Hand-over note: driverless pallet stacker

I visited a dealer in warehouse equipment who sells from a catalogue to mid-sized warehouses and factories. His customers can't fill the night shift. He wants a driverless truck that fetches pallets, carries them and stacks them in low racking. We would build 300 a year. It is a mid-priced product: buyers compare quotes, but a truck that stands still costs them more.

What it has to do:
- Carry 1,400 kg with the load centre 600 mm from the fork face, and lift it by 2,700 mm within 30 s.
- Take 800 × 1,200 mm EUR pallets from the short end. The openings are 100 mm high and run from 72.5 to 300 mm each side of the middle. Pallets often stand side by side, almost touching.
- Travel at 1.5 m/s empty and 1 m/s loaded.
- Turn and stack in 2.7 m aisles, with 200 mm of total clearance.
- Pass doors 2.4 m high and lanes 1 m wide. Upper floors limit the empty truck to 900 kg.
- Run indoors on dry, sometimes dusty concrete, with dips of up to 8 mm.
- Work four hours between charges, with 15 full lifts an hour.
- Charge unattended at the dealer's wall charger (29 V, 100 A). Its two sprung contacts meet the truck's left side, 74 mm apart, minus above plus, their middle 243 mm above the floor.
- Work among people, to ISO 3691-4, with a stop button in reach from either side.
- If it fails in an aisle, one person must be able to lower the load, free the wheels and tow it.

The maker is an ordinary industrial truck builder. It has machining, sheet metal, welding, painting and assembly, and regular suppliers of castings, forgings, plastics, gears, hydraulics, drives and electronics.

---

**Carrying the load inside the pallet**

The load decides the layout. A counterbalanced truck would hold 1,400 kg about 750 mm ahead of its front axle. At the 900 kg limit its own centre would have to lie 1,400 × 750 / 900 = 1,170 mm behind that axle just to balance, which is hopeless in a 2.7 m aisle. Straddle legs outside an 800 mm pallet need about 830 mm between them and 100 mm each, so 1,030 mm in all. That breaks the lane limit, and pallets standing side by side leave them no room.

So the support legs go into the pallet, and the forks wrap over them. Each fork spans 92 to 280 mm from the middle, which leaves 19.5 and 20 mm in the opening. Lowered, its top is at 90 mm.

The steered drive wheel stands at the front and the load rollers 1,250 mm behind it. The load centre is then 1,115 mm behind the drive wheel. With an estimated 740 kg truck centred at 340 mm, the rollers carry (1,400 × 1,115 + 740 × 340) / 1,250 = 1,450 kg. One roller a side would take 725 kg against its 600 kg rating. I fit two a side in a rocking bogie, at 362 kg each. A swinging bogie lifts its Ø80 rollers above the underside of the fork top, so that plate has windows over them.

Each leg is a box, 127 × 60 mm, of two S355 bars and two ties. At the mast foot it sees 7.1 kN × 831 mm = 5.9 kN m. On 65,800 mm³ that is 90 MPa.

A fork takes 6.9 kN × 600 mm = 4.1 kN m at its face. Its two 19 mm side plates, 70 mm deep, give 31,100 mm³ and 132 MPa without help from the top plate. Blade and shank are cut as one plate, so no weld crosses the heel radius. I estimate a peak of 195 MPa there, still to be tested.

**Grip on a worn floor**

A rigid drive wheel between two castors would lose its grip in a dip. Without castors, the truck would stand on a triangle with a raised load. I keep the castors and spring the wheel: two springs of 30 N/mm, compressed by 70 mm, give 4.2 kN, and with the drive unit's weight the wheel presses with 4.9 kN. It has 10 mm of travel each way. An 8 mm dip costs 0.48 kN.

The 4.8 N m motor and 24:1 reducer give 103 N m after losses, or 0.9 kN at the Ø230 tyre. Rolling resistance of 2 % on 2,140 kg takes 0.42 kN. At 3,000 rpm the truck runs at 1.5 m/s. The 10 N m spring-applied brake gives 10 × 24 / 0.115 = 2.1 kN, which needs a friction of 0.43. It stops the empty truck in 0.40 m and the loaded one, from 1 m/s, in 0.51 m, before reaction time.

The motor stands still on the sprung seat, and only its shaft goes down through the steering bearing. No cable has to follow the steering. Peak drive, 260 N m at the wheel, loads the bearing with 2.26 kN. The lever from floor to bearing is 305 mm, so the moment is 0.69 kN m. The equivalent load is 2.26 + 2 × 0.69 / 0.1475 + 0.44 × 4.9 = 14 kN against 76.8 static.

Turning the 75 mm tyre on the spot needs about 0.6 × 4.9 kN × 19 mm = 56 N m. The servo, its 40:1 head and a 5:1 gear pair give 200 N m rated. Steering through ±90° lets the truck pivot about its load rollers.

**Lifting through a low door**

A single-stage mast would have to reach 3.2 m, as the carriage's upper rollers start at 482 mm. A two-stage mast closes at about 1,920 mm. With nobody on board there is no view to keep free, so one cylinder stands in the middle between two leaf chains, which double its 1,350 mm stroke.

Carriage and inner mast weigh an estimated 124 and 107 kg. The thrust is 2 × 1,524 × 9.81 + 107 × 9.81 = 31 kN, or 158 bar on the Ø50 plunger; the relief valve opens at 210. A 6.5 l/min pump moves the rod at 55 mm/s and the forks at 110. The cylinder stands between two ball seats, so the mast can't bend it. Taken as a plain Ø50 bar 2,977 mm long, it buckles at 70 kN.

The payload hangs 697 mm behind the chains. That makes 9.6 kN m, and with rollers 324 mm apart each carriage roller takes 14.8 kN from it, against 40 static. Each sheave pulls 15 kN at 20 mm from the crosshead, which puts 195 MPa in the Ø25 shaft of 42CrMo4.

**Nobody on board**

A navigation lidar stands on a bridge in front of the mast's top. A safety scanner looks out of a slot in the nose, and a contact edge rings the bumper. Forks first, the scanner can't see, so the truck creeps at 0.3 m/s; it does the same with the forks lifted over 300 mm. Even creeping, two tonnes can crush someone, so before release a second safety scanner must be fitted to watch the fork side; its view past a pallet has to be worked out. There is a stop button on each shoulder and one on the panel.

The 25.6 V, 200 Ah battery holds 5.1 kWh. Sixty lifts at 155 A for 25 s take 1.65 kWh, which leaves 0.87 kW on average for travel and controls. Copper pads in an insulating block meet the wall charger, and stay dead until an eye sees it.

The travel and steering drives sit on a bare aluminium plate that cools them. Mast cables climb in a fixed duct. The carriage's cable runs over a pulley beside the left sheave, held taut by a sprung tensioner. The hose joins two units that don't travel with the lift.

**What 300 trucks a year allow**

Castings would need patterns for every large piece, and steel plate needs none. The chassis, mast and forks are cut or sawn S355 and S235, welded and painted. The shaped covers are vacuum-formed ABS, most with 3° of draft, since moulds for injection at this size wouldn't pay; the doors are flat sheet steel. Steel is turned, milled or hobbed only for the drive, bogies and lift. Motors, reducer, cylinder, bearings, wheels and nearly all electronics are bought.

Assembly starts with the welded chassis, then bogies, castors and bumper. The drive unit is built on the bench and lowered over its columns; four long screws draw the spring bridge down. The inner mast goes in from above with its cylinder and carriage, then the lidar bridge, battery, electrics and covers. The battery lifts out once the deck tray, the deck lid and the mast guard are off.

**Held against the note**

- 1,400 kg at 600 mm: at rest the leg and fork sections hold, with 90 and 132 MPa against the 345 at which S355 yields. Fatigue of the welds and the sheave shaft has to be worked out before release; heel radius and roller-stub welds are to be tested under load.
- Lift: met, 2,700 mm in 25 s.
- Pallets: the forks fit, with 10 mm under the boards and 19.5 mm at the tighter side. Whether the truck lines up that closely is to be tested.
- Speeds: met by the ratings, 1.5 and 1 m/s.
- Aisle: met. The nose swings at 1,550 mm and the pallet's corner at 613, so with clearance 2.36 m.
- Door and lane: met, 2,100 high and 880 wide.
- Mass: about 740 kg, to be weighed.
- Dips: met on a new tyre, with 10 mm of travel. As the tyre wears, shims over the castors come out; the first must go by 2 mm of wear, or less than 8 mm is left.
- Four hours: to be tested.
- Charger: contact positions met, with the pads 74 mm apart, minus above plus, and their middle at 243 mm; charging to be tested.
- ISO 3691-4: not met while no safety scanner watches the fork side and no floor limit is set; the rest to be assessed. The stop buttons are in place.
- Recovery: to be tested. A knob lowers the forks, the brake has a hand release, and there are tow eyes. All lie behind screwed covers, so the person needs a hex key. If the truck stops with its drive wheel turned, a plain servo would have to be forced round through its 200:1 gearing. So its motor has a hexagonal shaft end on top, reached through the deck tray's opening like the brake's release. With the isolator off, a short hand crank turns it, which must come with the truck and isn't in the model yet: 56 / 200 = 0.3 N m before losses, and 50 turns for 90°.
- Price: not costed.

Some weak spots stay open. At a friction of 0.3 on dust, the stops grow to 0.57 and 0.73 m. So at these speeds the nose scanner's stopping fields are set to reach 1.3 m ahead of the bumper. Less 0.1 m for measuring error, that leaves 0.63 / 1.5 = 0.42 s empty and 0.47 / 1 = 0.47 s loaded for scanner, controller and brake to react; their time is to be measured before release. A sharp 3 mm sill asks about 2.9 kN from rest against 2.26 of peak drive, so it must be taken rolling. Whether the truck can back off and run at it after a stop there has to be tried before release. On a slope with the load up the castors can lift, so stacking is for level floors. Before release the angle at which they lift has to be worked out, and the manual must set a floor limit short of it, to be measured wherever the truck is taught to lift or to move with the load up. The model still lacks the second safety scanner, the hand crank and the floor limit.

design.py (build123d, millimetres) builds the pieces and their assembly, and ends with product, the parts list, where each made piece names the folder of its shop programs. Its other words: bodies: what moves as one, the first standing still; joins: how the copies of a body hold; joints: a tree, each at 0 in the pose drawn; stops: copies that meet at the end of a range; couples: gears, screws, belts and cables; rolls: how it runs on the floor; springs: their two ends; cables: drawn only; order: each copy with the way it comes from, and how far; show: about six seconds of the product at work; along: threaded on before the wire is fixed; carries: the load of its use; yearly: how many are made in a year; spec: the ratings, loads, sizes and flows of such a product; drives: what moves each axis; tools: tool points with their payload; unit: two parts of one bought reducer or screw. Part 1 of 5:

FILE: design.py
"""Driverless pallet stacker, 1400 kg, 2700 lift: one steered drive wheel, duplex mast, wrap-over forks."""

import math
from functools import cache

from build123d import *


# The origin is on the floor under the steering axis. The screen faces -y and the forks trail at +y.
SIDES = (-1, 1)
UP, DOWN, FRONT, REAR, LEFT, RIGHT = (0, 0, 1), (0, 0, -1), (0, -1, 0), (0, 1, 0), (-1, 0, 0), (1, 0, 0)

# Ratings
PAYLOAD, LOAD_CENTRE, STROKE, STEER_RANGE, SPRING_TRAVEL = 1400, 600, 1350, 90, 10
WORKING_BAR, RELIEF_BAR = 190, 210  # the rated load takes 158, and 180 with friction and speeding up
TRAVEL_LIFT = 300  # with the forks lifted further the truck only creeps

# Stock sheet and plate, and ISO metric threads
T2, T3, T5, T6, T8, T10, T13, T19 = 1.9, 3.04, 4.76, 6.35, 7.94, 9.53, 12.7, 19.05
PITCH = {3: 0.5, 4: 0.7, 5: 0.8, 6: 1, 8: 1.25, 10: 1.5, 12: 1.75, 16: 2}
CLEAR = {3: 3.4, 4: 4.5, 5: 5.5, 6: 6.6, 8: 9, 10: 11, 12: 13.5, 16: 17.5}
PIPE_D, PIPE_WALL = 38.1, 2.5  # drawn tube
TUBE_WALL = 3

# Formed covers
WALL, WALL_OVER = 3, 0.25  # mean wall after forming, and how much thicker it may come
DRAFT, TRIM_GAP = 3, 0.5  # a trimmed edge stands this far off the steel
SEAM_Y = -100  # shell, base and console end here
BODY_HALF, BODY_TOP = 385, 860
FACE_R, CREASE_R, BLEND_R = 1465, 12, 6  # crown of the front in plan, and the rounding of its creases and edges
# A row is a plan outline: z, half width, x - y along the corner facet, y of the nose.
SHELL_Z0 = 262
WAIST_ROWS = [(SHELL_Z0, BODY_HALF, 515, -250), (320, 379, 505, -243), (334, BODY_HALF, 515, -250)]
BELLY_ROWS = [WAIST_ROWS[-1], (595, BODY_HALF, 515, -241), (818, BODY_HALF, 515, -224)]
SHOULDER_ROWS = [BELLY_ROWS[-1], (866, 337, 480, -200)]
SHIELD_Z0, SHIELD_HALF, SHIELD_LEAN, SHIELD_DEPTH, SHIELD_R = 502, 120, 12, 8, 26
NOTCH_Z0, NOTCH_HALF, NOTCH_LEAN, NOTCH_R = 745, 234, 16, 24
SHELL_SCREW_Y, SHELL_SCREW_Z, BASE_SCREW_Z = -111, (390, 770), (150, 235)
BASE_Z0, BASE_Z1 = 46, 260
BASE_ROWS = [(BASE_Z0, BODY_HALF, 524, -259), (190, BODY_HALF, 524, -259), (202, BODY_HALF, 514, -250), (BASE_Z1, BODY_HALF, 514, -250)]
BROW_Z0, BROW_HALF, BROW_LEAN, BROW_DEPTH = 158, 78, 48, 8
CHIN_HALF, CHIN_Y, CHIN_TOP = 78, -266, 180  # the bulge round the scanner runs on over the slot, into the brow
SLOT_Z, SLOT_L, SLOT_W = 107, 716, 38
CONSOLE_Y, CONSOLE_LEAN, CONSOLE_FLAT, CONSOLE_SWEEP = -233, 15, 168, 17  # its face leans back from this y at the foot
CONSOLE_TOP, CONSOLE_GAP = 866, 1
PANEL_AT, PANEL_W, PANEL_H, PANEL_T = 68, 280, 88, 1.9  # PANEL_AT: up the console's face
PANEL_WINDOW, PANEL_SCREW_X, PANEL_R = (208, 70), 119, 26
BAY_DEPTH, BAY_FOOT, BAY_HALF, BAY_LEAN, BAY_R = 6, 21, 146, 11, 16  # the bay that the panel lies in: its floor begins BAY_FOOT up the face
WING_CREASE, WING_LEAN = 70, 12  # beside the bay the face leans further back from this far up
TRAY_Y, TRAY, TRAY_DEPTH, TRAY_SLOPE, TRAY_RIM, TRAY_SCREW_X = 28, (480, 170), 18, 20, (532, 196), 255  # oval dish in the deck
HOOD_Y0, HOOD_Y1, HOOD_HALF, HOOD_TOP = 20, 85, 354, 1317
HOOD_CROWN, HOOD_CHEEK = (322, 1299), 1258
HOOD_OPEN_HALF, HOOD_OPEN_Z, HOOD_RECESS_Z, HOOD_RECESS, HOOD_R = 307, 929, 1216, 6, 5
SCREEN_W, SCREEN_H, SCREEN_Z = 404, 252, 1074
HOOD_SCREW_Y, HOOD_SCREW_Z = 70, (900, 1200)
AMBER_Y, AMBER_Z, AMBER_L, AMBER_W, AMBER_H, AMBER_PITCH = 50, 1095, 88, 30, 23, 56
HEAD_Z0, HEAD_TOP, HEAD_HALF, HEAD_Y0, HEAD_Y1 = 1866, 2044, 186, 70, 252
HEAD_NOSE_HALF, HEAD_CHEEK_Y, HEAD_ROOF_HALF, HEAD_EAVE, HEAD_R = 52, 165, 92, 1980, 10
LIDAR_Y, LIDAR_D, LIDAR_TOP, LIDAR_CAP = 165, 62, 2100, 8
CAMERA_Z, CAMERA_L, CAMERA_W = 1985, 80, 18
HEAD_SCREW_Y, HEAD_SCREW_Z, HEAD_LEAD, HEAD_NOTCH = 205, 1884, (-70, 1886), 15.875
LAMP_ALONG, LAMP_Z, LAMP_LEAN, LAMP_L, LAMP_W, LAMP_H = 343, 620, 4, 186, 36, 12  # LAMP_ALONG: x of its middle on the facet
LAMP_CELLS, LAMP_GROOVE = 7, (2.381, 0.8)  # grooves across the lens: diameter and depth
LAMP_PITCH, LAMP_LEAD_AT, LED_BOARD, LED_ROOM = 164, -66, (176, 24), (150, 22, 6)
HOOD_WINDOW, LAMP_R, EDGE_R = (SCREEN_W + 3, SCREEN_H + 3, 7), 12, 4
COVER_HOLE, AMBER_LEAD, LAMP_LEAD, LED_R, PILOT_DEPTH = 6, 8, 10, 8, 8
LENS_PILOT, LENS_HOLE, AMBER_PILOT = 1.7, 2.6, 2.3  # for tapping screws of 2.2 and 2.9

# Mast
MAST_Y0, MAST_HALF, MAST_TOP = 305, 281, 1900
CHANNEL_D, CHANNEL_W, CHANNEL_T = 114.3, 41.275, 12.7
MAST_Y1, MAST_Y = MAST_Y0 + CHANNEL_D, MAST_Y0 + CHANNEL_D / 2
INNER_HALF, INNER_SHIFT, INNER_Z0, INNER_Z1 = 237.5, 6, 115, 1882
INNER_TOP_T, INNER_TIE_Z, INNER_TIE = 25.4, 125, (CHANNEL_T, 50.8)  # the tie and its dressed welds lie flush with the carriage rollers' tracks
INNER_ROLLERS_Z, CARRIAGE_ROLLERS_Z = (158, 515), (158, 482)
ROLLER_D, ROLLER_BORE, ROLLER_W, ROLLER_RING = 88.4, 35, 26, 20  # mast rollers: tread, and the narrower inner ring
STUB_SPIGOT, STUB_FLANGE, STUB_COLLAR, STUB_L, STUB_PRESS = (50, CHANNEL_T), (58, 1.5), (46, 2.5), 27, 0.08
STUB_LAND, STUB_ROOT, STUB_FLANK = 2, 3, 25  # the weld groove round the spigot: its land, the width of its floor and the slope of its flank
PAD_D, PAD_DEPTH, PAD_L, PAD_PROUD, PAD_SCREW = 22, 10, 11.5, 3.5, (12, 25)  # a screw through the stub sets each thrust pad 0.3 off its web, from 2 in to 3 out; threadlocker keeps it set
CROSSBAR_TOP, CROSSBAR_H, CROSSBAR_BOLT_X, CROSSBAR_BOLT_Z = 1600, 69.85, 255, (1544, 1565, 1586)
ANCHOR_LUG, ANCHOR_OFF, CARRIAGE_LUG_TOP = (44.45, 38.1, 25.4), 17, 225
RAM_Y, BARREL_D, BARREL_TOP, GLAND_D, GLAND_TOP, ROD_D = 370, 65, 1643, 74, 1710, 50
RAM_BORE, RAM_SPIGOT, RAM_PORT_Z, RAM_LUG_Z, PISTON_Z, PISTON_L = 55, 40, 58, 1560, 130, 40
FOOT_BALL_UP, FOOT_HOLE, FOOT_NECK = 17, 43, 34  # the cylinder stands as a free strut between two greased ball seats; the lower ball's centre is this far over the mast foot
ROD_BALL_D, ROD_BALL_Z, ROD_END, ROD_NECK, ROD_GAP = 32, 1755, 30, 22, 3  # the upper ball, its rim and neck, and the air over the rod's shoulder
CATCH_PLAY = (1, 0.5)  # at each end a locked screw stands in the neck, clear of its floor and its flank
TETHER_HOLE, TETHER_GAP, TETHER_L = 21, 6, 40  # on its tether screw the barrel floats 6 forward, 15 back and 2.5 to each side
GLAND_THREAD, GLAND_PITCH, GLAND_DEPTH = 64, 1.5, 30  # the gland screws onto the barrel
GLAND_SCREWS = [(-20, 1699), (20, 1699), (0, 1667)]  # degrees from the front, and z
CROSSHEAD, CROSSHEAD_Z0, CROSSHEAD_BOLT_X, CROSSHEAD_SLOT, ROD_SCREW_Z = (76.2, 63.5), 1735, 22, (48, 11.113, 6), 1750
SHEAVE_Z, SHEAVE_D, SHEAVE_TREAD, SHEAVE_W, SHEAVE_FLANGE, CHAIN_D = 1795, 104, 80, 36, 7, 16
SHAFT_D, SHIM_T, PULLEY_W, PULLEY_GROOVE, SENSOR_LEAD = 25, 2, 14, 9, 8
KEEPER_GAP, KEEPER_HALF = 6, 42  # the keepers clear the sheaves' rims by half a chain link's height
CHAIN_R = (SHEAVE_TREAD + CHAIN_D) / 2
CHAIN_X = CROSSHEAD[0] / 2 + SHIM_T + SHEAVE_W / 2
PULLEY_X = -(CHAIN_X + SHEAVE_W / 2 + SHIM_T + PULLEY_W / 2)
TENSIONER_AT, TENSIONER, TENSIONER_EARS = (PULLEY_X - 12, 1552), (16, 64), 15  # for the carriage's lead, behind the crossbar
GUARD_Z, GUARD_Y, GUARD_R, GUARD_SCREW_Z = (865, 1290), (283, 325), 9, (910, 1245)  # clear finger guard behind the hood, 28 off the inner mast
DUCT, DUCT_Z0 = (28.575, 50.8), 720
BEAM_Y0, BEAM, BEAM_Z0, GUSSET_Z0, GUSSET_Y = 255, (38.1, 63.5), 1845, 1770, 385
BEAM_PAD, BEAM_PAD_AT, BEAM_BOLT_Z, BEAM_LEAD_X = (76.2, 100), (375, 1845), (1815, 1875), -280
STAND_Y, STAND_TOP, STAND_HALF, LIDAR_BODY, LIDAR_EARS, CAMERA_SCREW_Z = 112, 1972, 55, (70, 64), 45, (1928, 1950)
DOME_Y, DOME_D, DOME_H, DOME_EARS = 150, 66, 27, 41
WIRE_AT, WIRE_EARS, WIRE_LUG, WIRE_LUG_Z, LIMIT_EARS = (125, 372), 36, (62, 25.4, T13), 300, 14  # height encoder and top switch
CREEP_Y, CREEP_GAP, CREEP_L, SWITCH_POST_X, SWITCH_POST = 403, 4, 50, -152, (T19, 31.75)  # the creep switch sees the left carriage cheek until the forks pass their travelling height

# Carriage and forks
FORK_X, FORK_W, FORK_TOP, FORK_Z0, FORK_TIP = 186, 188, 90, 20, 1665
HEEL_Y0, FACE_Y, HEEL_R, SHANK_KNEE, CARRIAGE_TOP, CAP = 428, 505, 25, 240, 560, (38.1, 12.7)
DEEP_Y, TAPER_Y, TIP_HALF, NOSE_H, TIP_SENSOR_Z = 800, 1535, 50, 42, 60
CHEEK_X, CHEEK_Y0, CHEEK_Z, CARRIAGE_BAR = 194, 334, (INNER_Z0, 524), (69.85, 38.1)
FACE_Z0, FACE_WINDOW, PALLET_SWITCH_Z, EYE_D, EYE_L = 150, (150, 200, 400), FORK_TOP + 22, 18, 40  # the pallet eye faces the middle of a carried EUR pallet's 44 deck
FEED_LEAD_Y, TIP_LEAD_Y = 445, 462  # the carriage's leads cross here, behind the floating barrel's reach
CONDUIT, CONDUIT_Y, WHEEL_WINDOW, ROOT_CORNER = (6.35, 1.2), (480, 1450), (90, 50), 26
FORK_UNDER = FORK_TOP - T6
CREEP_TIP_X, CREEP_AT = T19 - CHEEK_X + CREEP_GAP, (CREEP_Y, CHEEK_Z[0] + TRAVEL_LIFT)

# Legs, bogies and load rollers
LEG_X, LEG_BAR, LEG_R, LEG_GAP, LEG_END, LEG_MITRE, FOOT_T = FORK_X, (15.875, 60.325), 3, 95.25, 1345, 30, 31.75  # each leg is a box of two round-edged bars and two ties, in the middle of its fork
WHEELBASE, TANDEM, LOAD_D, LOAD_W, PIN_D, LOAD_SHIM = 1250, 106, 80, 70, 20, 2.5
ROCKER_H, ROCKER_TAIL, BOGIE_SWING, BOGIE_BUSH, SPRING_PIN, LOCK_PIN = 40, 110, 5, (23, 10), 4, 6
LEG_BOX_END, REST_PAD, REST_PADS_Y = WHEELBASE - 98, 38, (500, 1120)
LEG_TOP, LEG_W = FORK_UNDER - T5, LEG_GAP + 2 * LEG_BAR[0]
LEG_Z0, FOOT_TOP, PIN_HALF, LOCK_PIN_X = LEG_TOP - LEG_BAR[1], LEG_TOP + FOOT_T, LEG_W / 2 - 0.5, (LEG_W - LEG_BAR[0]) / 2
LOAD_Y, ROCKER_X = [WHEELBASE + end * TANDEM / 2 for end in SIDES], LOAD_W / 2 + LOAD_SHIM

# Chassis
SIDE_X, SIDE_Y0, SIDE_TOP = 381, -119, 812
INSIDE_X, WALL_Y = SIDE_X - T8, MAST_Y0 - T10
DECK_Z0, DECK_Y0, DECK_CORNER, WELL_D = 120, -168, 494, 292
DECK_TOP = DECK_Z0 + T13
WINDOWS = [((-72, 63), (150, 480)), ((-45, 45), (575, 650)), ((-32, 12), (690, 770)), ((120, 270), (200, 700))]  # in the side frames; the small ones are for the lowering knob and the door's pull
TOW_EYE, TOW_EYE_D = (195, 750), 36  # for a shackle, behind each rear door
ISOLATOR_AT, SOCKET_AT, WALL_UNIT, WALL_UNIT_EARS = (322, 720), (322, 600), (50, 55), 38  # battery isolator and hand charging socket in the rear wall
LUG, BRIDGE_LUG_Y, BUMPER_LUG_Y, PLATE_LUG_X = (38.1, 25.4), 90, (-60, 140), 295
BUMPER_Z0, BUMPER_HALF, BUMPER_NOSE, BUMPER_END, BUMPER_R, EDGE_D = 37, 425, -285, 185, 80, 30
BUMPER_TOP = BUMPER_Z0 + T6
BUMPER_SLOT_X, BUMPER_SLOT_W, BUMPER_SLOTS_Y = 396, 12, ((-165, -95), (-25, 105))  # in its side ledges
BUMPER_WELL, SKIRT_Y, NOSE_LUG_X = (372, -155, 50), DECK_Y0 + 6, 170
SCANNER_Y, SCANNER_D, SCANNER_TIP, SCANNER_WINDOW, SCANNER_EARS = -225, 60, 38, (86, 128), 20
CASTOR_AT, CASTOR_D, CASTOR_W, CASTOR_TRAIL, CASTOR_PLATE, CASTOR_HOLES = (290, -60), 80, 35, 25, (135, 110, 8), (105, 80)
CASTOR_HEAD, CASTOR_WEB, CASTOR_TWIN, CASTOR_PIN = (76, 17, 29), 10, 48, 17  # swivel head: diameter, depth of its race and of its underside; a wheel runs on each side of the web
CASTOR_SHIMS = 2  # taken out one by one as the drive tyre wears
CASTOR_TOP = DECK_Z0 - CASTOR_SHIMS * T3
HOSE_AT, LOW_LEAD_AT, DUCT_LEAD, WIRE_LEAD_Z = (306, 175), (340, 235), (-295, 650), FOOT_TOP + 6  # holes for hose and cables
SCANNER_LEAD_AT, ROOF_END_Y = (-60, -188), -138  # in the slot roof
SHOULDER, TOP_Y0, TOP_Z0, TOP_SCREW_Z, TOP_SCREW_Y, STOP_Y = 40, -98, 788, 799, (-70, 90, 270), -60
HATCH, LID_HALF, LID_SCREWS = (284, 135), 304, [(294, -80), (294, 110), (294, 285)]
FRONT_DOOR_Y, REAR_DOOR_Y, DOOR_Z, DOOR_INSET = (-97, 88), (92, 303), (72, 785), (12, 24)
DOOR_R, DOOR_SHOULDER_R = 14, 40
PULL_AT, PULL, PULL_RIM = (-10, 730), (28, 60, 14), (4, 3)  # recessed pull in each front door: its pocket, and the width and height of its rim
DOCK_EYE_AT, DOCK_EYE_PROUD = (190, 218), 22  # in the left rear door, behind the charging pads
CHARGE_AT, CHARGE_BLOCK, CHARGE_PAD, CHARGE_PITCH, CHARGE_R, PAD_R = (-8, 243), (150, 156, 24), (116, 32, T10), 74, 16, 6
CHARGE_SCREWS, CHARGE_STUD, CHARGE_SLEEVE, SLEEVE_HOLE, CHARGE_GAP = (96, 128), 35, (15.875, 8.5, 31.75), 16.5, 30
POST_X, POST, POST_PITCH, HOOD_LEAD_Y, HOOD_FLANGE = 328, (T19, 38.1, 120), 20, 33.5, 25  # the hood stands on two posts
STRAP, STRAP_Y = (25.4, 200, T13), 60  # under the top cover
POST_Y = HOOD_Y1 - T3 - POST[1] / 2
BRACKET_HALF, BRACKET_Y1, VESA, SCREEN_Y = 135, -62, 100, 24
BUTTON_X, BUTTON_ROW, BUTTON_HOLE = (-80, -36, 4, 44, 84), 18, 22.3

# Drive unit
WHEEL_D, WHEEL_W, HUB_D, HUB_WEB, HUB_PILOT, HUB_PCD = 230, 75, 190, (-20, -6), 60, 88
AXLE_Z = WHEEL_D / 2
LAY_X, HELICAL_R, BEVEL_R, HELICAL_Z = -62, (14, 48), (8, 56), (238, 252)  # pitch radii in the reducer
GEAR_Z0, GEAR_W, GEAR_BORE, GEAR_RECESS = 274, 22, 155, 3
MODULE, RING_TEETH, PINION_TEETH, BACKLASH, PINION_ANGLE = 2.5, 100, 20, 0.2, 151.2
PINION_W, PINION_HUB, SERVO_SHAFT, SERVO_SHOULDER, KEY_W, KEY_RISE = 24, (40, 20), 20, 26, 6, 2.8
DOG_R, STEER_STOP, STEER_STOP_Y = 113.5, (T13, 25.4, 24), 14  # the dog, a screw head on the ring gear, meets a block 3 degrees past each end
SLEW_BORE, SLEW_D, SLEW_W, SLEW_PITCH, SLEW_PCI, SLEW_PCO = 90, 210, 25, 147.5, 112, 187  # bolted crossed roller bearing
SLEW_Z0, SLEW_PLAY, HUB_FLANGE = GEAR_Z0 + GEAR_W - GEAR_RECESS, 0.025, (134, 6)
SEAT_Z0 = SLEW_Z0 + SLEW_W + HUB_FLANGE[1]
SEAT_TOP, SEAT_R, SEAT_EAR = SEAT_Z0 + T19, 126, 42
PINION_AT = tuple(MODULE * (RING_TEETH + PINION_TEETH) / 2 * f(math.radians(PINION_ANGLE)) for f in (math.cos, math.sin))
SERVO_FLANGE, SERVO_HOLES, SERVO_PILOT, SERVO_L = 90, 70, 60, 195
SERVO_CRANK = (10, 14)  # the motor's upper shaft end, for a hand crank: across flats and length
MOTOR_D, MOTOR_L, MOTOR_FLANGE, MOTOR_PCD, MOTOR_SHAFT, MOTOR_PILOT = 132, 200, 176, 156, 19, 5
MOTOR_END_PLAY = 2  # under the shaft's tip and under its shoulder, so that only its key bears in the reducer
BRAKE_D, BRAKE_L, BRAKE_PCD, ENCODER_D, ENCODER_L, ENCODER_EARS = 103, 43, 90, 50, 26, 31
COLUMN_X, COLUMN_D, COLUMN_SOCKET, COLUMN_LEAD, BUSH_D, BUSH_L = 200, 25.4, (16, 10), (0.5, 2), 28.6, 25.4
GUIDE_BUSH_FIT, BOGIE_BUSH_FIT = (0.08, 0.06), (0.06, 0.02)  # a wrapped bush's oversize in its seat, and its bore's over the shaft's size once it is pressed in
SLEEVE_D, SLEEVE_BODY, SLEEVE_BORE, SLEEVE_FLANGE, SLEEVE_PILOT = 46, 42, 27, (62, 10), (43, 8)
SLEEVE_THREAD, SLEEVE_RELIEF, SLEEVE_NUT = (45, 1.5, 33), (16.5, 19.5), (65, 10)  # down from the flange; for a KM9 lock nut
SPRING_D, SPRING_WIRE, SPRING_COILS, SPRING_FREE = 62, 9, 15, 277  # 30 N/mm each; with the drive unit's weight they press the wheel down with 4.9 kN
BRIDGE_Z0, BRIDGE_HALF, BRIDGE_DROP, BRIDGE_R, BRIDGE_WELL = 560, 135, 58, 10, 200
BRIDGE_SCREW_L = 90  # long enough to draw the bridge down on the free springs
SERVO_HATCH, SERVO_LEAD_AT = ((-180, -50), (36, 106)), (-290, 80)  # in the bridge
SPRING_Z0, BRIDGE_TOP = SEAT_TOP + SLEEVE_FLANGE[1], BRIDGE_Z0 + T8
SLEEVE_Z0, SLEEVE_TOP = DECK_TOP + SPRING_TRAVEL, SPRING_Z0 + SLEEVE_PILOT[1]

# Power and controls
PUMP_X, TANK_D, TANK_L, MANIFOLD, PUMP_HOLES, PUMP_MOTOR = 298, 124, 380, (110, 100, 62), (80, 134), (125, 180)
BATTERY, BATTERY_Y, BATTERY_EARS = (500, 148, 590), 217, (266, 45)
PLATE_HALF, PLATE_TOP, PLATE_ARCH, PLATE_BOLTS = 320, 692, 250, (300, 525)
PLATE_Y = -BRIDGE_HALF - T6
MODULES = {  # x and z on the electrical plate, then width, height and depth
    "Traction inverter": [(-195, 620, 170, 130, 52)],
    "Contactor": [(74, 640, 52, 64, 52), (-235, 305, 52, 64, 52)],
    "Main fuse": [(195, 665, 100, 36, 32)],
    "Converter": [(190, 585, 120, 60, 38)],
    "Steering fuse": [(-222, 512, 44, 20, 28)],
    "Steering drive": [(-225, 430, 100, 80, 34)],
    "Safety controller": [(-60, 440, 110, 100, 55)],
    "Navigation computer": [(165, 440, 190, 110, 55)],
    "Network switch": [(-115, 305, 100, 60, 30)],
    "Sounder": [(190, 305, 56, 56, 30)],
}
PUMP_DRIVE_AT, PUMP_DRIVE, RADIO_AT, RADIO = (165, 80), (100, 70, 45), (112, 205), (60, 50, 28)  # on the spring bridge, and under the head's plastic cover
PUMP_TERMINALS, TERMINAL_H = {"B+": (-9, -22, 36), "B-": (-35, 24, 16), "M-": (40, 0, 16)}, 6  # on the pump controller: x, y and length of each
PUMP_CONTACTOR_AT, CONTACTOR = (150, -78), MODULES["Contactor"][0][2:]  # on the spring bridge
SOCKET_FUSE_AT, FUSE_HOLDER = (304, 490), MODULES["Steering fuse"][0][2:]  # inside the rear wall, behind the right rear door
BOARD_AT, BOARD, BOARD_HOLES, BOARD_T, SPACER_L, EAR = (40, 305), (120, 80), (110, 70), 1.6, 8, 7
BOARD_PLUGS = {"supply": -41, "panel": -12, "computer": 42, "blue": 28, "amber": 10, "sounder": 44}  # from the board's middle

# Harness
BEND, LOOM_STEP, SIGNAL_D, HOSE_D = 3.6, 3.5, 5, 13.4  # bend radius in diameters, and the stagger of cables that are tied together
HEAD_PACK = [(2.6, 2.6, 2.6), (2.6, -2.6, -2.6), (-2.6, 2.6, -2.6), (-2.6, -2.6, 2.6)]  # how the leads lie side by side in the mast's loom
BAR_PACK = [(-7.5, -7.5, 0), (7.5, 7.5, 0)]
NEAR, MIDWAY, FAR = 12, 17, 22  # how far a cable lies off the electrical plate
COIL_Z, SIGNAL_Z, PHASE_Z, POWER_Z, BATTERY_LANE_Z, HOOD_LANE_Z, CHARGE_Z, FLOOR_Z = 668, 708, 725, 736, 815, 818, 790, 148  # heights at which cables cross the body
FLOOR_X, FLOOR_TURN_Y, BEHIND_CONSOLE = 248, 110, -88

# Standard parts: head diameter, head height and key of ISO 4762 and ISO 7380 screws
CAP_HEADS = {3: (5.5, 3, 2.5), 4: (7, 4, 3), 5: (8.5, 5, 4), 6: (10, 6, 5), 8: (13, 8, 6), 10: (16, 10, 8), 12: (18, 12, 10)}
BUTTON_HEADS = {5: (9.5, 2.75, 3), 8: (14, 4.4, 5), 10: (17.5, 5.5, 6)}
CIRCLIPS = {25: (23.9, 1.2, 3, 4.4, 2, 4, 4.2), 35: (33, 1.5, 3.9, 5.6, 2.5, 5, 5)}  # DIN 471: groove, thickness, width, lug, its hole and width, gap
CLIP_SLOT = {25: 1.3, 35: 1.6}
BEARINGS, SEAT_PRESS = {6204: (20, 47, 14), 6305: (25, 62, 17)}, 0.02  # outer rings that turn sit in N7
NUTS = {16: (24, 14.8), 10: (16, 5), 12: (18, 6), 18: (24, 4)}  # across flats and height: ISO 4032 M16, ISO 4035 M10 and M12, sensor nut M18 x 1
WASHER, SPRING_WASHER, END_WASHER = (8.4, 16, 1.6), (8.1, 14.8, 2), (9, 28, 3)  # ISO 7089, DIN 127 and DIN 440, all M8
SHOULDER_SCREW, COLUMN_SHOULDER = (24, 11, 8, 18), 20  # ISO 7379 16, M12: head, its height, key and thread length; the shoulder's length under a column
CABLE_LUG, PORT_SEAL = (14, 2, 27, 9), (17.28, 23.8, 2.03)  # lug 25 mm2 M8: palm, its thickness, reach and tube; bonded seal G 3/8
CLINCH = {4: (5.4, 7.9), 5: (6.4, 8.7)}  # self-clinching nuts: hole and body
HEAD_HOLE, HOOD_HOLE, LOOM_HOLE, WIRE_HOLE = 20, 15, 30, 10  # for cables
GROMMETS = {  # hole, bore and panel
    "Sheet": (HEAD_HOLE, 15, T3), "Hood": (HOOD_HOLE, 11, T3 + T13), "Deck": (LOOM_HOLE, 25, T13), "Wall": (LOOM_HOLE, 25, T10), "Wire": (WIRE_HOLE, 6, T10), "Bridge": (LOOM_HOLE, 25, T8),
}
PORT_D, PORT_PITCH, PORT_DEPTH, PORT_FLAT = 16.7, 1.337, 12, 14  # G 3/8; the flat on the cylinder lies this far from its axis


def tan(angle):
    return math.tan(math.radians(angle))


def polar(radius, angle):
    return radius * math.cos(math.radians(angle)), radius * math.sin(math.radians(angle))


def both(points):
    """The points and their mirror images in x."""
    return [(side * x, *rest) for side in SIDES for x, *rest in points]


def symmetric(points):
    """A closed outline from its right half."""
    return [*points, *[(-x, *rest) for x, *rest in points[::-1] if x]]


def rounded(points):
    """A face through corners (x, y) or (x, y, radius)."""
    with BuildSketch() as face:
        corners = [p[:2] for p in points]
        clockwise = sum((b[0] - a[0]) * (b[1] + a[1]) for a, b in zip(corners, corners[1:] + corners[:1])) > 0
        Polygon(*(corners[::-1] if clockwise else corners), align=None)
        for x, y, radius in (p for p in points if len(p) > 2):
            fillet(face.vertices().sort_by_distance((x, y, 0))[0], radius)
    return face.sketch.face()


def block(x, y, z, mode=Mode.ADD):
    """A box between the given limits, on the piece that is being built."""
    with Locations((min(x), min(y), min(z))):
        Box(abs(x[1] - x[0]), abs(y[1] - y[0]), abs(z[1] - z[0]), align=Align.MIN, mode=mode)


def facing(origin, normal, x_dir=None):
    return Plane(origin=origin, x_dir=x_dir, z_dir=normal).location


def holes(d, places, depth=None, point=False):
    """Holes along -z of each place; point: they end in the drill's cone."""
    with Locations(*places):
        if depth is None:
            Hole(d / 2)
        else:
            Cylinder(d / 2, depth, align=(Align.CENTER, Align.CENTER, Align.MAX), mode=Mode.SUBTRACT)
            if point:
                with Locations((0, 0, -depth)):
                    Cone(0, d / 2, d / 2 / tan(59), align=(Align.CENTER, Align.CENTER, Align.MAX), mode=Mode.SUBTRACT)


def pierce(d, places, reach=8):
    """Holes through one wall only."""
    with Locations(*places):
        Cylinder(d / 2, 2 * reach, mode=Mode.SUBTRACT)


def spin(profile, mode=Mode.ADD):
    """Revolves an outline of (radius, z) about z."""
    revolve(Plane.XZ * rounded(profile), axis=Axis.Z, mode=mode)


def at(normal, points):
    """A place at each point, with its z along the normal."""
    return [facing(point, normal) for point in points]


def circle(diameter, count, z=0, first=0):
    return [(*polar(diameter / 2, first + 360 * k / count), z) for k in range(count)]


def grid(width, height, x=0, y=0):
    return [(x + a * width / 2, y + b * height / 2) for a in SIDES for b in SIDES]


def upright(y):
    """The place of a plate whose sketch is in x and z, and whose back lies at y."""
    return Plane.XZ.offset(-y).location


def lengthwise(side, inner_x, thickness):
    """The place of a plate whose sketch is in y and z, on the left or right."""
    return Plane.YZ.offset(inner_x if side > 0 else -inner_x - thickness).location


def peg(d, z, where=(0, 0), mode=Mode.ADD):
    """An upright cylinder between two heights."""
    with Locations((*where, min(z))):
        Cylinder(d / 2, abs(z[1] - z[0]), align=(Align.CENTER, Align.CENTER, Align.MIN), mode=mode)


def ball(d, centre, mode=Mode.ADD):
    with Locations(centre):
        Sphere(d / 2, mode=mode)


def tapped(d, places, depth):
    """Blind threads, drilled three pitches deeper."""
    holes(d - PITCH[d], places, depth + 3 * PITCH[d], point=True)
    holes(d, places, depth)


def through(d, points, mode=Mode.SUBTRACT):
    """Holes through a flat plate."""
    with Locations(*[(*p[:2], 0) for p in points]):
        Cylinder(d / 2, 400, mode=mode)


def strip(line, thickness, radius):
    """The section of a folded sheet: line is one face, and the metal lies to its left. radius is inside each bend."""
    points = [Vector(*p) for p in line]
    ways = [(b - a).normalized() for a, b in zip(points, points[1:])]
    lefts = [Vector(-w.Y, w.X) for w in ways]
    near, far = [line[0]], [tuple(points[0] + lefts[0] * thickness)[:2]]
    for k, point in enumerate(points[1:-1]):
        inward = ways[k].cross(ways[k + 1]).Z > 0
        mitre = (lefts[k] + lefts[k + 1]) * (thickness / (1 + lefts[k].dot(lefts[k + 1])))
        near.append((*line[k + 1], radius + thickness * inward))
        far.append((*tuple(point + mitre)[:2], radius + thickness * (not inward)))
    return rounded([*near, line[-1], tuple(points[-1] + lefts[-1] * thickness)[:2], *far[::-1]])


def gear_outline(teeth):
    """Involute teeth of 20 degrees, one of them on +x."""
    pitch = MODULE * teeth / 2
    base, root, tip = pitch * math.cos(math.radians(20)), pitch - 1.25 * MODULE, pitch + MODULE
    roll = lambda r: math.degrees(math.sqrt(max(r * r / base**2 - 1, 0)) - math.acos(min(base / r, 1)))
    half = lambda r: math.degrees((math.pi * MODULE / 2 - BACKLASH) / 2 / pitch) + roll(pitch) - roll(r)
    start, edges = max(base, root), []
    for k in range(teeth):
        mid = 360 * k / teeth
        for way in SIDES:
            edges.append(Edge.make_three_point_arc(*[polar(r, mid + way * half(r)) for r in (start, pitch, tip)]))
            if start > root:
                edges.append(Edge.make_line(polar(root, mid + way * half(start)), polar(start, mid + way * half(start))))
        edges.append(Edge.make_three_point_arc(*[polar(tip, mid + way * half(tip)) for way in (-1, 0, 1)]))
        edges.append(Edge.make_three_point_arc(*[polar(root, mid + a) for a in (half(start), 180 / teeth, 360 / teeth - half(start))]))
    return Face(Wire.combine(edges)[0])


# Covers. Each has a body function: with inset 0 it is the outside, with inset WALL the inside, and past is how far it runs on beyond the trim line.


def plan(row, inset, past):
    """The body's outline in plan: crowned front, two corner facets, two drafted sides."""
    z, half, corner, nose = row
    half, corner, radius, centre = half - inset, corner - inset * math.sqrt(2), FACE_R - inset, nose + FACE_R
    reach = corner + centre
    crease = (reach - math.sqrt(2 * radius**2 - reach**2)) / 2
    side_y = (half - corner - SEAM_Y * tan(DRAFT)) / (1 - tan(DRAFT))
    right = [(crease, crease - corner), (corner + side_y, side_y), (half + past * tan(DRAFT), SEAM_Y + past)]
    with BuildSketch() as outline:
        with BuildLine():
            ThreePointArc((-crease, crease - corner), (0, nose + inset), right[0])
            Polyline(*symmetric(right))
        make_face()
        fillet([v for v in outline.vertices() if v.Y < SEAM_Y - 1], CREASE_R - inset)
    return Pos(0, 0, z) * outline.sketch.face()


def stretched(rows, below, above):
    return [(rows[0][0] - below, *rows[0][1:]), *rows[1:-1], (rows[-1][0] + above, *rows[-1][1:])]


def wedge(z0, half, lean, radius, grow, y, z1, all_round=False):
    """A trapezoid with rounded feet that stands across y and widens upward."""
    foot, z0 = half + grow * tan(45 - lean / 2), z0 - grow
    head = (foot + (z1 + grow - z0) * tan(lean), z1 + grow, radius + grow) if all_round else (foot + (z1 - z0) * tan(lean), z1)
    return Plane.XZ.offset(-y) * rounded(symmetric([(foot, z0, radius + grow), head]))


@cache
def shell_body(inset=0, past=0):
    lean = inset * tan(22.5)
    belly = stretched(BELLY_ROWS, -lean, -lean)
    waist = [WAIST_ROWS[0], (WAIST_ROWS[1][0] + lean / 2, *WAIST_ROWS[1][1:]), belly[0]]
    if past:
        waist.insert(0, (SHELL_Z0 - past, *WAIST_ROWS[0][1:]))
    with BuildPart() as shield:
        loft([wedge(SHIELD_Z0, SHIELD_HALF, SHIELD_LEAN, SHIELD_R, inset * math.hypot(1, 50 / 70) + grow, y, NOTCH_Z0 + 40, True) for grow, y in ((-20, -205), (30, -275))], ruled=True)
        loft([plan(row, inset + SHIELD_DEPTH, 1) for row in belly], mode=Mode.SUBTRACT)
        fillet(shield.faces().sort_by(Axis.Y)[-1].edges(), BLEND_R + inset)
    with BuildPart() as body:
        loft([plan(row, inset, past) for row in waist], ruled=True)
        loft([plan(row, inset, past) for row in belly])
        loft([plan(row, inset, past) for row in stretched(SHOULDER_ROWS, lean, -lean)], ruled=True)
        split(bisect_by=Plane((0, SEAM_Y, BODY_TOP - inset), z_dir=(0, -tan(DRAFT), 1)), keep=Keep.BOTTOM)
        fillet([e for e in body.faces().sort_by(Axis.Z)[-1].edges() if e.center().Y < SEAM_Y - 5], BLEND_R - inset)
        add(shield.part, mode=Mode.SUBTRACT)
        fillet(next(face.inner_wires()[0] for face in body.faces() if face.inner_wires()).edges(), BLEND_R - inset)
    return body.part


def side_screw(side, half, rim_y, y, z):
    """A place on a drafted side wall, looking out."""
    return facing((side * (half - (rim_y - y) * tan(DRAFT)), y, z), (side, -tan(DRAFT), 0), (0, 0, 1))


def lamp_place(side):
    """The middle of a side lamp on the shell's corner facet, with its length along x."""
    return facing((side * LAMP_ALONG, LAMP_ALONG - BELLY_ROWS[0][2], LAMP_Z), (side, -1, 0), (0, 0, 1)) * Rot(0, 0, -side * LAMP_LEAN)


COVER_SCREW_X = BODY_HALF - (SEAM_Y - SHELL_SCREW_Y - BUTTON_HEADS[5][0] / 2) * tan(DRAFT)
SHELL_SCREWS, BASE_SCREWS = ([facing((side * COVER_SCREW_X, SHELL_SCREW_Y, z), (side, 0, 0)) for side in SIDES for z in heights] for heights in (SHELL_SCREW_Z, BASE_SCREW_Z))
LAMP_SCREWS = [lamp_place(side) * Pos(end * LAMP_PITCH / 2, 0) for side in SIDES for end in SIDES]
LAMP_LEADS = [lamp_place(side) * Pos(LAMP_LEAD_AT, 0) for side in SIDES]


def notch():
    return wedge(NOTCH_Z0, NOTCH_HALF, NOTCH_LEAN, NOTCH_R, 0, 0, BODY_TOP + 20)


def make_front_shell():
    with BuildPart() as shell:
        add(shell_body())
        add(shell_body(WALL, 10), mode=Mode.SUBTRACT)
        extrude(notch(), 300, both=True, mode=Mode.SUBTRACT)
        pierce(COVER_HOLE, SHELL_SCREWS)
        pierce(LENS_HOLE, LAMP_SCREWS)
        pierce(LAMP_LEAD, LAMP_LEADS)
    return shell.part


@cache
def base_body(inset=0, past=0):
    lean = inset * tan(18)
    rows = stretched([(z - lean * (0 < k < 3), *row) for k, (z, *row) in enumerate(BASE_ROWS)], past, past)
    nose = BASE_ROWS[0][3]
    with BuildPart() as brow:
        loft([wedge(BROW_Z0, BROW_HALF, BROW_LEAN, 14, inset * math.sqrt(2) + grow, y, BASE_ROWS[2][0] + 4) for grow, y in ((-8, nose + 20), (22, nose - 10))], ruled=True)
        loft([plan((z, *BASE_ROWS[0][1:]), inset + BROW_DEPTH, 1) for z in (BASE_Z0, BASE_Z1)], mode=Mode.SUBTRACT)
    with BuildPart() as body:
        loft([plan(row, inset, past) for row in rows], ruled=True)
        chin = [(CHIN_HALF - inset * tan(12), CHIN_Y + inset, 20 - inset), (CHIN_HALF - inset * tan(12) + 45, CHIN_Y + inset + 20)]
        extrude(Pos(0, 0, BASE_Z0 - past) * rounded(symmetric(chin)), CHIN_TOP - BASE_Z0 + past, dir=UP)
        add(brow.part, mode=Mode.SUBTRACT)
    return body.part


def make_base_cover():
    with BuildPart() as base:
        add(base_body())
        add(base_body(WALL, 10), mode=Mode.SUBTRACT)
        with BuildSketch(Plane.XZ):
            with Locations((0, SLOT_Z)):
                SlotOverall(SLOT_L, SLOT_W)  # the nose scanner looks out here
        extrude(amount=300, mode=Mode.SUBTRACT)
        pierce(COVER_HOLE, BASE_SCREWS)
    return base.part


CONSOLE_FACE = Pos(0, CONSOLE_Y, NOTCH_Z0) * Rot(90 - CONSOLE_LEAN, 0, 0)
PANEL = CONSOLE_FACE * Pos(0, PANEL_AT, -BAY_DEPTH)
PANEL_SCREWS = [PANEL * Pos(side * PANEL_SCREW_X, 0) for side in SIDES]


@cache
def console_body(inset=0, past=0):
    def bay(rise):
        """The bay's outline this far above its floor; its walls slope at 45 degrees."""
        grow = rise + inset * tan(22.5)
        foot = BAY_HALF + grow * tan(45 - BAY_LEAN / 2)
        return CONSOLE_FACE * Pos(0, 0, rise - BAY_DEPTH - inset) * rounded(symmetric([(foot, BAY_FOOT - grow, BAY_R + grow), (foot + (150 + grow) * tan(BAY_LEAN), BAY_FOOT + 150)]))

    with BuildPart() as body:
        sections = []
        for y in (CONSOLE_Y - 10, SEAM_Y + past):
            grow = (y - CONSOLE_Y - 12) * tan(DRAFT / 2) - CONSOLE_GAP - inset
            foot, z0, z1 = NOTCH_HALF - 3 + grow * tan(45 - NOTCH_LEAN / 2), NOTCH_Z0 - grow, CONSOLE_TOP - 2 + grow
            sections.append(Plane.XZ.offset(-y) * rounded(symmetric([(foot, z0, NOTCH_R - inset), (foot + (z1 - z0) * tan(NOTCH_LEAN), z1, 8 - inset)])))
        loft(sections, ruled=True)
        flat = CONSOLE_FLAT - inset * tan(CONSOLE_SWEEP / 2)
        crown = symmetric([(flat, -inset, 40 - inset), (flat + 150, -inset - 150 * tan(CONSOLE_SWEEP)), (flat + 150, -250)])
        extrude(CONSOLE_FACE * Plane.XZ.location * rounded(crown), 200, both=True, mode=Mode.INTERSECT)
        for side in SIDES:
            wing = CONSOLE_FACE * Pos(side * CONSOLE_FLAT, WING_CREASE) * Rot(0, side * CONSOLE_SWEEP, 0) * Rot(-WING_LEAN, 0, 0)
            split(bisect_by=Plane(wing).offset(-inset), keep=Keep.BOTTOM)
        loft([bay(0), bay(BAY_DEPTH + 2)], ruled=True, mode=Mode.SUBTRACT)
        walls = [f for f in body.faces() if f.bounding_box().max.Y > SEAM_Y - 40]
        fillet([e for f in walls for e in f.edges() if e.bounding_box().max.Y < SEAM_Y - 40], WALL + 1 - inset)
    return body.part


def make_console():
    with BuildPart() as console:
        add(console_body())
        add(console_body(WALL, 10), mode=Mode.SUBTRACT)
        with BuildSketch(Plane(PANEL)):
            RectangleRounded(*PANEL_WINDOW, 6)
        extrude(amount=8, both=True, mode=Mode.SUBTRACT)
        pierce(COVER_HOLE, PANEL_SCREWS)
    return console.part


def hood_outline(inset, z0):
    """The hood's outer line, seen from the front."""
    half, crown = HOOD_HALF - inset, (HOOD_CROWN[0] - inset * 0.5, HOOD_CROWN[1] - inset * 0.95)
    cheek = (half, HOOD_CHEEK - inset * 0.35)
    with BuildSketch() as outline:
        with BuildLine():
            ThreePointArc((-crown[0], crown[1]), (0, HOOD_TOP - inset), crown)
            Polyline(*symmetric([crown, cheek, (half, z0)]))
        make_face()
        fillet([v for v in outline.vertices() if v.Y > HOOD_RECESS_Z], 30 - inset)
    return outline.sketch.face()


@cache
def hood_body(inset=0, past=0):
    z0, depths = BODY_TOP + TRIM_GAP - past, (HOOD_Y0 + inset, HOOD_Y1 + past)
    lean = [inset + (HOOD_Y1 - y) * tan(DRAFT) for y in depths]
    gap = lambda grow, y, top: Plane.XZ.offset(-y) * rounded(symmetric([(HOOD_OPEN_HALF + grow, z0 - 10), (HOOD_OPEN_HALF + grow, top + grow, 4 + grow)]))
    with BuildPart() as body:
        loft([Plane.XZ.offset(-y) * hood_outline(grow, z0) for grow, y in zip(lean, depths)], ruled=True)
        fillet([e for e in body.faces().sort_by(Axis.Y)[0].edges() if e.center().Z > z0 + 1], HOOD_R + WALL - inset)
        loft([gap(grow, y, HOOD_OPEN_Z) for grow, y in zip(lean, depths)], ruled=True, mode=Mode.SUBTRACT)
        loft([gap(inset * tan(32) + grow, depths[0] + y, HOOD_RECESS_Z) for grow, y in ((10, -1), (6, HOOD_RECESS))], ruled=True, mode=Mode.SUBTRACT)
        if not inset:  # the sheet is drawn over a sharp edge of the tool here
            floor = body.edges().filter_by_position(Axis.Y, HOOD_Y0 + HOOD_RECESS - 0.1, HOOD_Y0 + HOOD_RECESS + 0.1)
            fillet(floor.filter_by_position(Axis.Z, z0 + 1, HOOD_OPEN_Z + 20), 2.5)
    return body.part


HOOD_SCREWS = [side_screw(side, HOOD_HALF, HOOD_Y1, HOOD_SCREW_Y, z) for side in SIDES for z in HOOD_SCREW_Z]
AMBER_PLACES = [side_screw(side, HOOD_HALF, HOOD_Y1, AMBER_Y, AMBER_Z) for side in SIDES]
AMBER_SCREWS = [place * Pos(end * AMBER_PITCH / 2, 0) for place in AMBER_PLACES for end in SIDES]


def make_hood():
    with BuildPart() as hood:
        add(hood_body())
        add(hood_body(WALL, 10), mode=Mode.SUBTRACT)
        with BuildSketch(Plane.XZ.offset(-HOOD_Y0)):
            with Locations((0, SCREEN_Z)):
                RectangleRounded(*HOOD_WINDOW)
        extrude(amount=-20, mode=Mode.SUBTRACT)
        pierce(COVER_HOLE, HOOD_SCREWS)
        pierce(CLEAR[3], AMBER_SCREWS)
        pierce(AMBER_LEAD, AMBER_PLACES)
    return hood.part


@cache
def head_body(inset=0, past=0):
    def outline(z):
        g = inset + (z - HEAD_Z0) * tan(DRAFT)
        turn = math.degrees(math.atan2(HEAD_CHEEK_Y - HEAD_Y0, HEAD_HALF - HEAD_NOSE_HALF))
        right = [(HEAD_NOSE_HALF - g * tan(turn / 2), HEAD_Y0 + g, 40 - g), (HEAD_HALF - g, HEAD_CHEEK_Y + g * tan(45 - turn / 2), 36 - g), (HEAD_HALF - g, HEAD_Y1 - g, 26 - g)]
        return Pos(0, 0, z) * rounded(symmetric(right))

    fall = (HEAD_TOP - HEAD_EAVE) / (HEAD_HALF - HEAD_ROOF_HALF)
    ridge = HEAD_ROOF_HALF - inset * math.tan(math.atan(fall) / 2)
    roof = symmetric([(ridge, HEAD_TOP - inset, 30 - inset), (ridge + 120, HEAD_TOP - inset - 120 * fall), (ridge + 120, HEAD_Z0 - 50)])
    with BuildPart() as body:
        loft([outline(HEAD_Z0 + TRIM_GAP - past), outline(HEAD_TOP + 5)], ruled=True)
        extrude(Plane.XZ * rounded(roof), 400, both=True, mode=Mode.INTERSECT)
        fillet([e for e in body.edges() if e.bounding_box().min.Z > HEAD_EAVE - 20 and not (e.geom_type == GeomType.LINE and abs((e % 0).Y) > 0.99 and e.length > 100)], HEAD_R - inset)
    return body.part


CAMERA_SLOT = Pos(0, HEAD_Y0, CAMERA_Z) * Rot(90 + DRAFT, 0, 0)  # square to the rear wall
HEAD_SCREWS = [facing((side * (HEAD_HALF - (HEAD_SCREW_Z - HEAD_Z0) * tan(DRAFT)), HEAD_SCREW_Y, HEAD_SCREW_Z), (side, 0, tan(DRAFT))) for side in SIDES]


def make_head_cover():
    with BuildPart() as head:
        add(head_body())
        add(head_body(WALL, 10), mode=Mode.SUBTRACT)
        pierce(LIDAR_D + 3, [(0, LIDAR_Y, HEAD_TOP)])
        with BuildSketch(Plane(CAMERA_SLOT)):
            SlotOverall(CAMERA_L, CAMERA_W, rotation=90)
        extrude(amount=-25, mode=Mode.SUBTRACT)
        pierce(COVER_HOLE, HEAD_SCREWS)
        with BuildSketch(Plane.XZ.offset(-HEAD_Y1)):  # open below, so that the cover lifts off its cables
            with Locations((HEAD_LEAD[0], HEAD_LEAD[1] - HEAD_NOTCH)):
                SlotCenterToCenter(2 * HEAD_NOTCH, HEAD_NOTCH, rotation=90)
        extrude(amount=8, mode=Mode.SUBTRACT)
    return head.part


def tray_body(inset=0):
    """The dish, down from the underside of its rim."""
    def oval(z):
        shrink = 2 * (inset / math.cos(math.radians(TRAY_SLOPE)) - z * tan(TRAY_SLOPE))
        return Pos(0, 0, z) * rounded(symmetric([((TRAY[0] - shrink) / 2, end * (TRAY[1] - shrink) / 2, (TRAY[1] - shrink) / 2 - 5) for end in SIDES]))

    with BuildPart() as body:
        loft([oval(inset - TRAY_DEPTH), oval(inset)], ruled=True)
        fillet(body.edges().group_by(Axis.Z)[0], BLEND_R + WALL - inset)
    return body.part


def make_deck_tray():
    """Lifts out to reach the brake's hand release."""
    with BuildPart() as tray:
        with BuildSketch():
            SlotOverall(*TRAY_RIM)
        extrude(amount=WALL)
        add(tray_body())
        add(tray_body(WALL), mode=Mode.SUBTRACT)
        through(COVER_HOLE, both([(TRAY_SCREW_X, 0)]))
    return tray.part


LAMP_GROOVES_X = [(k / LAMP_CELLS - 0.5) * LED_BOARD[0] for k in range(1, LAMP_CELLS)]

def make_lamp_lens():
    with BuildPart() as lens:
        with BuildSketch():
            RectangleRounded(LAMP_L, LAMP_W, LAMP_R)
        extrude(amount=LAMP_H)
        fillet(lens.edges().group_by(Axis.Z)[-1], EDGE_R)
        with BuildSketch():
            RectangleRounded(LED_BOARD[0] + 1, LED_BOARD[1] + 1, LED_R)
        extrude(amount=BOARD_T, mode=Mode.SUBTRACT)
        with BuildSketch():
            RectangleRounded(*LED_ROOM[:2], LED_R - 2)
        extrude(amount=LED_ROOM[2], mode=Mode.SUBTRACT)
        holes(LENS_PILOT, at(DOWN, both([(LAMP_PITCH / 2, 0, 0)])), PILOT_DEPTH, point=True)
        pierce(LAMP_GROOVE[0], at(REAR, [(x, 0, LAMP_H - LAMP_GROOVE[1] + LAMP_GROOVE[0] / 2) for x in LAMP_GROOVES_X]), LAMP_W)
    return lens.part


def make_led_board():
    with BuildPart() as board:
        with BuildSketch():
            RectangleRounded(*LED_BOARD, LED_R)
        extrude(amount=BOARD_T)
        through(3.2, [(end * LAMP_PITCH / 2, 0) for end in SIDES])
    return board.part


def make_interface_board():
    with BuildPart() as board:
        with BuildSketch():
            RectangleRounded(*BOARD, 3)
        extrude(amount=BOARD_T)
        through(3.2, grid(*BOARD_HOLES))
    return board.part


# Sheet metal of the body

TOP_X = SIDE_X + T3
STOP_PLACES = [facing((side * (TOP_X - SHOULDER / 2), STOP_Y, BODY_TOP - SHOULDER / 2), (side, 0, 1)) for side in SIDES]
TOP_SCREWS = [facing((side * TOP_X, y, TOP_SCREW_Z), (side, 0, 0)) for side in SIDES for y in TOP_SCREW_Y]
POST_SCREWS = both([(POST_X, POST_Y + end * POST_PITCH / 2) for end in SIDES])
DECK_SCREWS = both([*LID_SCREWS, (TRAY_SCREW_X, TRAY_Y)])


def tray_window():
    return rounded(symmetric([(TRAY[0] / 2 + 2, TRAY_Y + end * (TRAY[1] / 2 + 2), TRAY[1] / 2 - 3) for end in SIDES]))


def make_top_cover():
    with BuildPart() as cover:
        line = symmetric([(TOP_X - SHOULDER, BODY_TOP), (TOP_X, BODY_TOP - SHOULDER), (TOP_X, TOP_Z0)])
        extrude(upright(MAST_Y0) * strip(line[2::-1] + line[:2:-1], T3, 4), MAST_Y0 - TOP_Y0, dir=FRONT)
        with BuildSketch(Plane.XY.offset(BODY_TOP)):
            with Locations((0, HATCH[1])):
                RectangleRounded(2 * HATCH[0], 400, 10, align=(Align.CENTER, Align.MIN))  # the battery lifts out here
        extrude(amount=-10, mode=Mode.SUBTRACT)
        extrude(Pos(0, 0, BODY_TOP) * tray_window(), 10, both=True, mode=Mode.SUBTRACT)
        pierce(CLINCH[5][0], [(*p, BODY_TOP) for p in DECK_SCREWS])
        pierce(CLEAR[8], [(*p, BODY_TOP) for p in POST_SCREWS])
        pierce(HOOD_HOLE, both([(POST_X, HOOD_LEAD_Y, BODY_TOP)]))
        pierce(16.2, STOP_PLACES)
        pierce(CLEAR[5], TOP_SCREWS)
    return cover.part


def make_deck_lid():
    with BuildPart() as lid:
        extrude(rounded(symmetric([(LID_HALF, TOP_Y0, 4), (LID_HALF, MAST_Y0 - 2, 4)])), T2)
        extrude(tray_window(), 10, both=True, mode=Mode.SUBTRACT)
        through(CLEAR[5], DECK_SCREWS)
    return lid.part


def make_console_bracket():
    top, foot = BODY_TOP - T3, (PANEL * Pos(0, -PANEL_H / 2, -WALL)).position
    with BuildPart() as bracket:
        line = [(BRACKET_Y1, top), (foot.Y + (top - foot.Z) * tan(CONSOLE_LEAN), top), (foot.Y, foot.Z)]
        extrude(Plane.YZ * strip(line, T3, T3), BRACKET_HALF, both=True)
        with BuildSketch(Plane(PANEL)):
            RectangleRounded(*PANEL_WINDOW, 6)
        extrude(amount=8, both=True, mode=Mode.SUBTRACT)
        pierce(CLINCH[5][0], PANEL_SCREWS)
    return bracket.part


def make_button_panel():
    with BuildPart() as panel:
        with BuildSketch():
            RectangleRounded(PANEL_W, PANEL_H, PANEL_R)
        extrude(amount=PANEL_T)
        through(BUTTON_HOLE, [(x, row * BUTTON_ROW) for x in BUTTON_X for row in SIDES])
        through(CLEAR[5], both([(PANEL_SCREW_X, 0)]))
    return panel.part


HOOD_BACK_X = HOOD_HALF - WALL - 0.1
COVER_GRIP = (WALL + 0.1) * math.cos(math.radians(DRAFT)) + T3  # a formed wall and the sheet tab behind it


def make_hood_back():
    gap, bend = WALL + 1.5, 2 * T3 * tan(45 + DRAFT / 2)
    with BuildPart() as back:
        with BuildSketch(Plane.XZ.offset(-HOOD_Y1)):
            add(hood_outline(HOOD_HALF - HOOD_BACK_X + bend, BODY_TOP + 1))
            add(rounded(symmetric([(HOOD_OPEN_HALF + gap, BODY_TOP), (HOOD_OPEN_HALF + gap, HOOD_OPEN_Z + gap, 10)])), mode=Mode.SUBTRACT)
        extrude(amount=T3)
        for side in SIDES:
            line = [(side * (HOOD_BACK_X - HOOD_FLANGE * tan(DRAFT)), HOOD_Y1 - HOOD_FLANGE), (side * HOOD_BACK_X, HOOD_Y1), (side * (HOOD_BACK_X - 20), HOOD_Y1)]
            extrude(Pos(0, 0, BODY_TOP + 16) * strip(line[::side], T3, T3), HOOD_CHEEK - BODY_TOP - 36, dir=UP)
        pierce(CLINCH[5][0], HOOD_SCREWS)
        pierce(CLEAR[4], at(REAR, [(x, HOOD_Y1, z) for x, z in grid(VESA, VESA, 0, SCREEN_Z)]))  # VESA 100
    return back.part


def make_hood_post():
    with BuildPart() as post:
        add(bar_stock(*POST))
        tapped(8, at(DOWN, [(0, end * POST_PITCH / 2, 0) for end in SIDES]), 18)
    return post.part


def make_hood_strap():
    with BuildPart() as strap:
        add(bar_stock(*STRAP))
        through(CLEAR[8], [(0, y - STRAP_Y) for _, y in POST_SCREWS[:2]])
        through(HOOD_HOLE, [(0, HOOD_LEAD_Y - STRAP_Y)])
    return strap.part


def door_screws(span):
    return [(y, z) for y in (span[0] + DOOR_INSET[0], span[1] - DOOR_INSET[0]) for z in (DOOR_Z[0] + DOOR_INSET[1], DOOR_Z[1] - DOOR_INSET[1])]


def door(span, shoulder=DOOR_R):
    """shoulder: the radius of its upper front corner."""
    with BuildPart() as sheet:
        extrude(rounded([(span[0], DOOR_Z[0], DOOR_R), (span[1], DOOR_Z[0], DOOR_R), (span[1], DOOR_Z[1], DOOR_R), (span[0], DOOR_Z[1], shoulder)]), T2)
        through(CLEAR[5], door_screws(span))
    return sheet.part


def make_front_door():
    with BuildPart() as sheet:
        add(door(FRONT_DOOR_Y, DOOR_SHOULDER_R))
        with BuildSketch():
            with Locations(PULL_AT):
                RectangleRounded(PULL[0] + 0.2, PULL[1] + 0.2, 4)
        extrude(amount=T2, mode=Mode.SUBTRACT)
    return sheet.part


def make_rear_door():
    return door(REAR_DOOR_Y)


def make_docking_door():
    with BuildPart() as sheet:
        add(make_rear_door())
        through(EYE_D + 0.3, [DOCK_EYE_AT])
    return sheet.part


def make_charge_door():
    with BuildPart() as sheet:
        add(make_front_door())
        through(CLEAR[6], grid(*CHARGE_SCREWS, *CHARGE_AT))
        with BuildSketch():  # air all round the live sleeves and screws
            with Locations(CHARGE_AT):
                with GridLocations(0, CHARGE_PITCH, 1, 2):
                    SlotCenterToCenter(2 * CHARGE_STUD, CHARGE_GAP)
        extrude(amount=T2, mode=Mode.SUBTRACT)
    return sheet.part


def make_charge_block():
    width, height, depth = CHARGE_BLOCK
    with BuildPart() as insulator:
        with BuildSketch():
            RectangleRounded(width, height, CHARGE_R)
        extrude(amount=depth)
        fillet(insulator.edges().group_by(Axis.Z)[-1], EDGE_R)
        with BuildSketch(Plane.XY.offset(depth)):
            with GridLocations(0, CHARGE_PITCH, 1, 2):
                RectangleRounded(CHARGE_PAD[0] + 1, CHARGE_PAD[1] + 1, PAD_R + 0.5)
        extrude(amount=1 - CHARGE_PAD[2], mode=Mode.SUBTRACT)
        through(CLEAR[8], grid(2 * CHARGE_STUD, CHARGE_PITCH))
        through(SLEEVE_HOLE, [(0, row * CHARGE_PITCH / 2) for row in SIDES])
        tapped(6, at(DOWN, [(*p, 0) for p in grid(*CHARGE_SCREWS)]), 16)
    return insulator.part


def make_charge_pad():
    with BuildPart() as pad:
        with BuildSketch():
            RectangleRounded(*CHARGE_PAD[:2], PAD_R)
        extrude(amount=CHARGE_PAD[2])
        through(8, [(0, 0), *both([(CHARGE_STUD, 0)])])  # the middle screw makes the contact, and the others only hold the pad
    return pad.part


def make_charge_sleeve():
    """Lies between pad and cable lug, free of the block, so that the joint is clamped through metal alone."""
    outside, bore, length = CHARGE_SLEEVE
    return make_ring(bore, outside, length)


# Chassis weldment

CASTOR_SCREWS = both(grid(*CASTOR_HOLES, *CASTOR_AT))
BATTERY_SCREWS = grid(2 * BATTERY_EARS[0], 2 * BATTERY_EARS[1], 0, BATTERY_Y)


def deck_outline():
    return rounded(symmetric([(DECK_CORNER + DECK_Y0, DECK_Y0, 10), (INSIDE_X, INSIDE_X - DECK_CORNER), (INSIDE_X, WALL_Y)]))


def make_slot_roof():
    """Keeps hands that come in by the scanner's slot from the gears and the terminals."""
    with BuildPart() as roof:
        with BuildSketch():
            add(plan((0, *BASE_ROWS[0][1:]), WALL + 4, 0))
            add(deck_outline(), mode=Mode.SUBTRACT)
            with Locations((0, ROOF_END_Y)):
                Rectangle(2 * BODY_HALF, 100, align=(Align.CENTER, Align.MIN), mode=Mode.SUBTRACT)
        extrude(amount=T3)
        through(HEAD_HOLE, [SCANNER_LEAD_AT])
    return roof.part


def make_main_deck():
    with BuildPart() as deck:
        extrude(deck_outline(), T13)
        through(WELL_D, [(0, 0)])
        through(COLUMN_SOCKET[0], both([(COLUMN_X, 0)]))
        through(8, BATTERY_SCREWS)
        through(10, CASTOR_SCREWS)
        through(LOOM_HOLE, [HOSE_AT, LOW_LEAD_AT])
        through(LOOM_HOLE, both([(WIRE_AT[0], WALL_Y)]))  # notches over the grommets of the height encoder and the creep switch
    return deck.part


def make_castor_shim():
    with BuildPart() as shim:
        with BuildSketch():
            RectangleRounded(*CASTOR_PLATE[:2], 8)
        extrude(amount=T3)
        through(CLEAR[10], grid(*CASTOR_HOLES))
    return shim.part


WALL_UNIT_SCREWS = [(x, z + end * WALL_UNIT_EARS) for x, z in (ISOLATOR_AT, SOCKET_AT) for end in SIDES]


def make_rear_wall():
    top, eave = BODY_TOP - T3 - 1, TOP_X - SHOULDER - 4
    with BuildPart() as wall:
        extrude(rounded(symmetric([(INSIDE_X, 30, 5), (INSIDE_X, top - INSIDE_X + eave), (eave, top)])), T10)
        through(36, [(0, RAM_PORT_Z)])
        through(LOOM_HOLE, [DUCT_LEAD])
        through(WIRE_HOLE, both([(WIRE_AT[0], WIRE_LEAD_Z)]))
        through(WALL_UNIT[0] + 1, [ISOLATOR_AT, SOCKET_AT])
        through(5, WALL_UNIT_SCREWS)
        through(4, SOCKET_FUSE_SCREWS)
    return wall.part
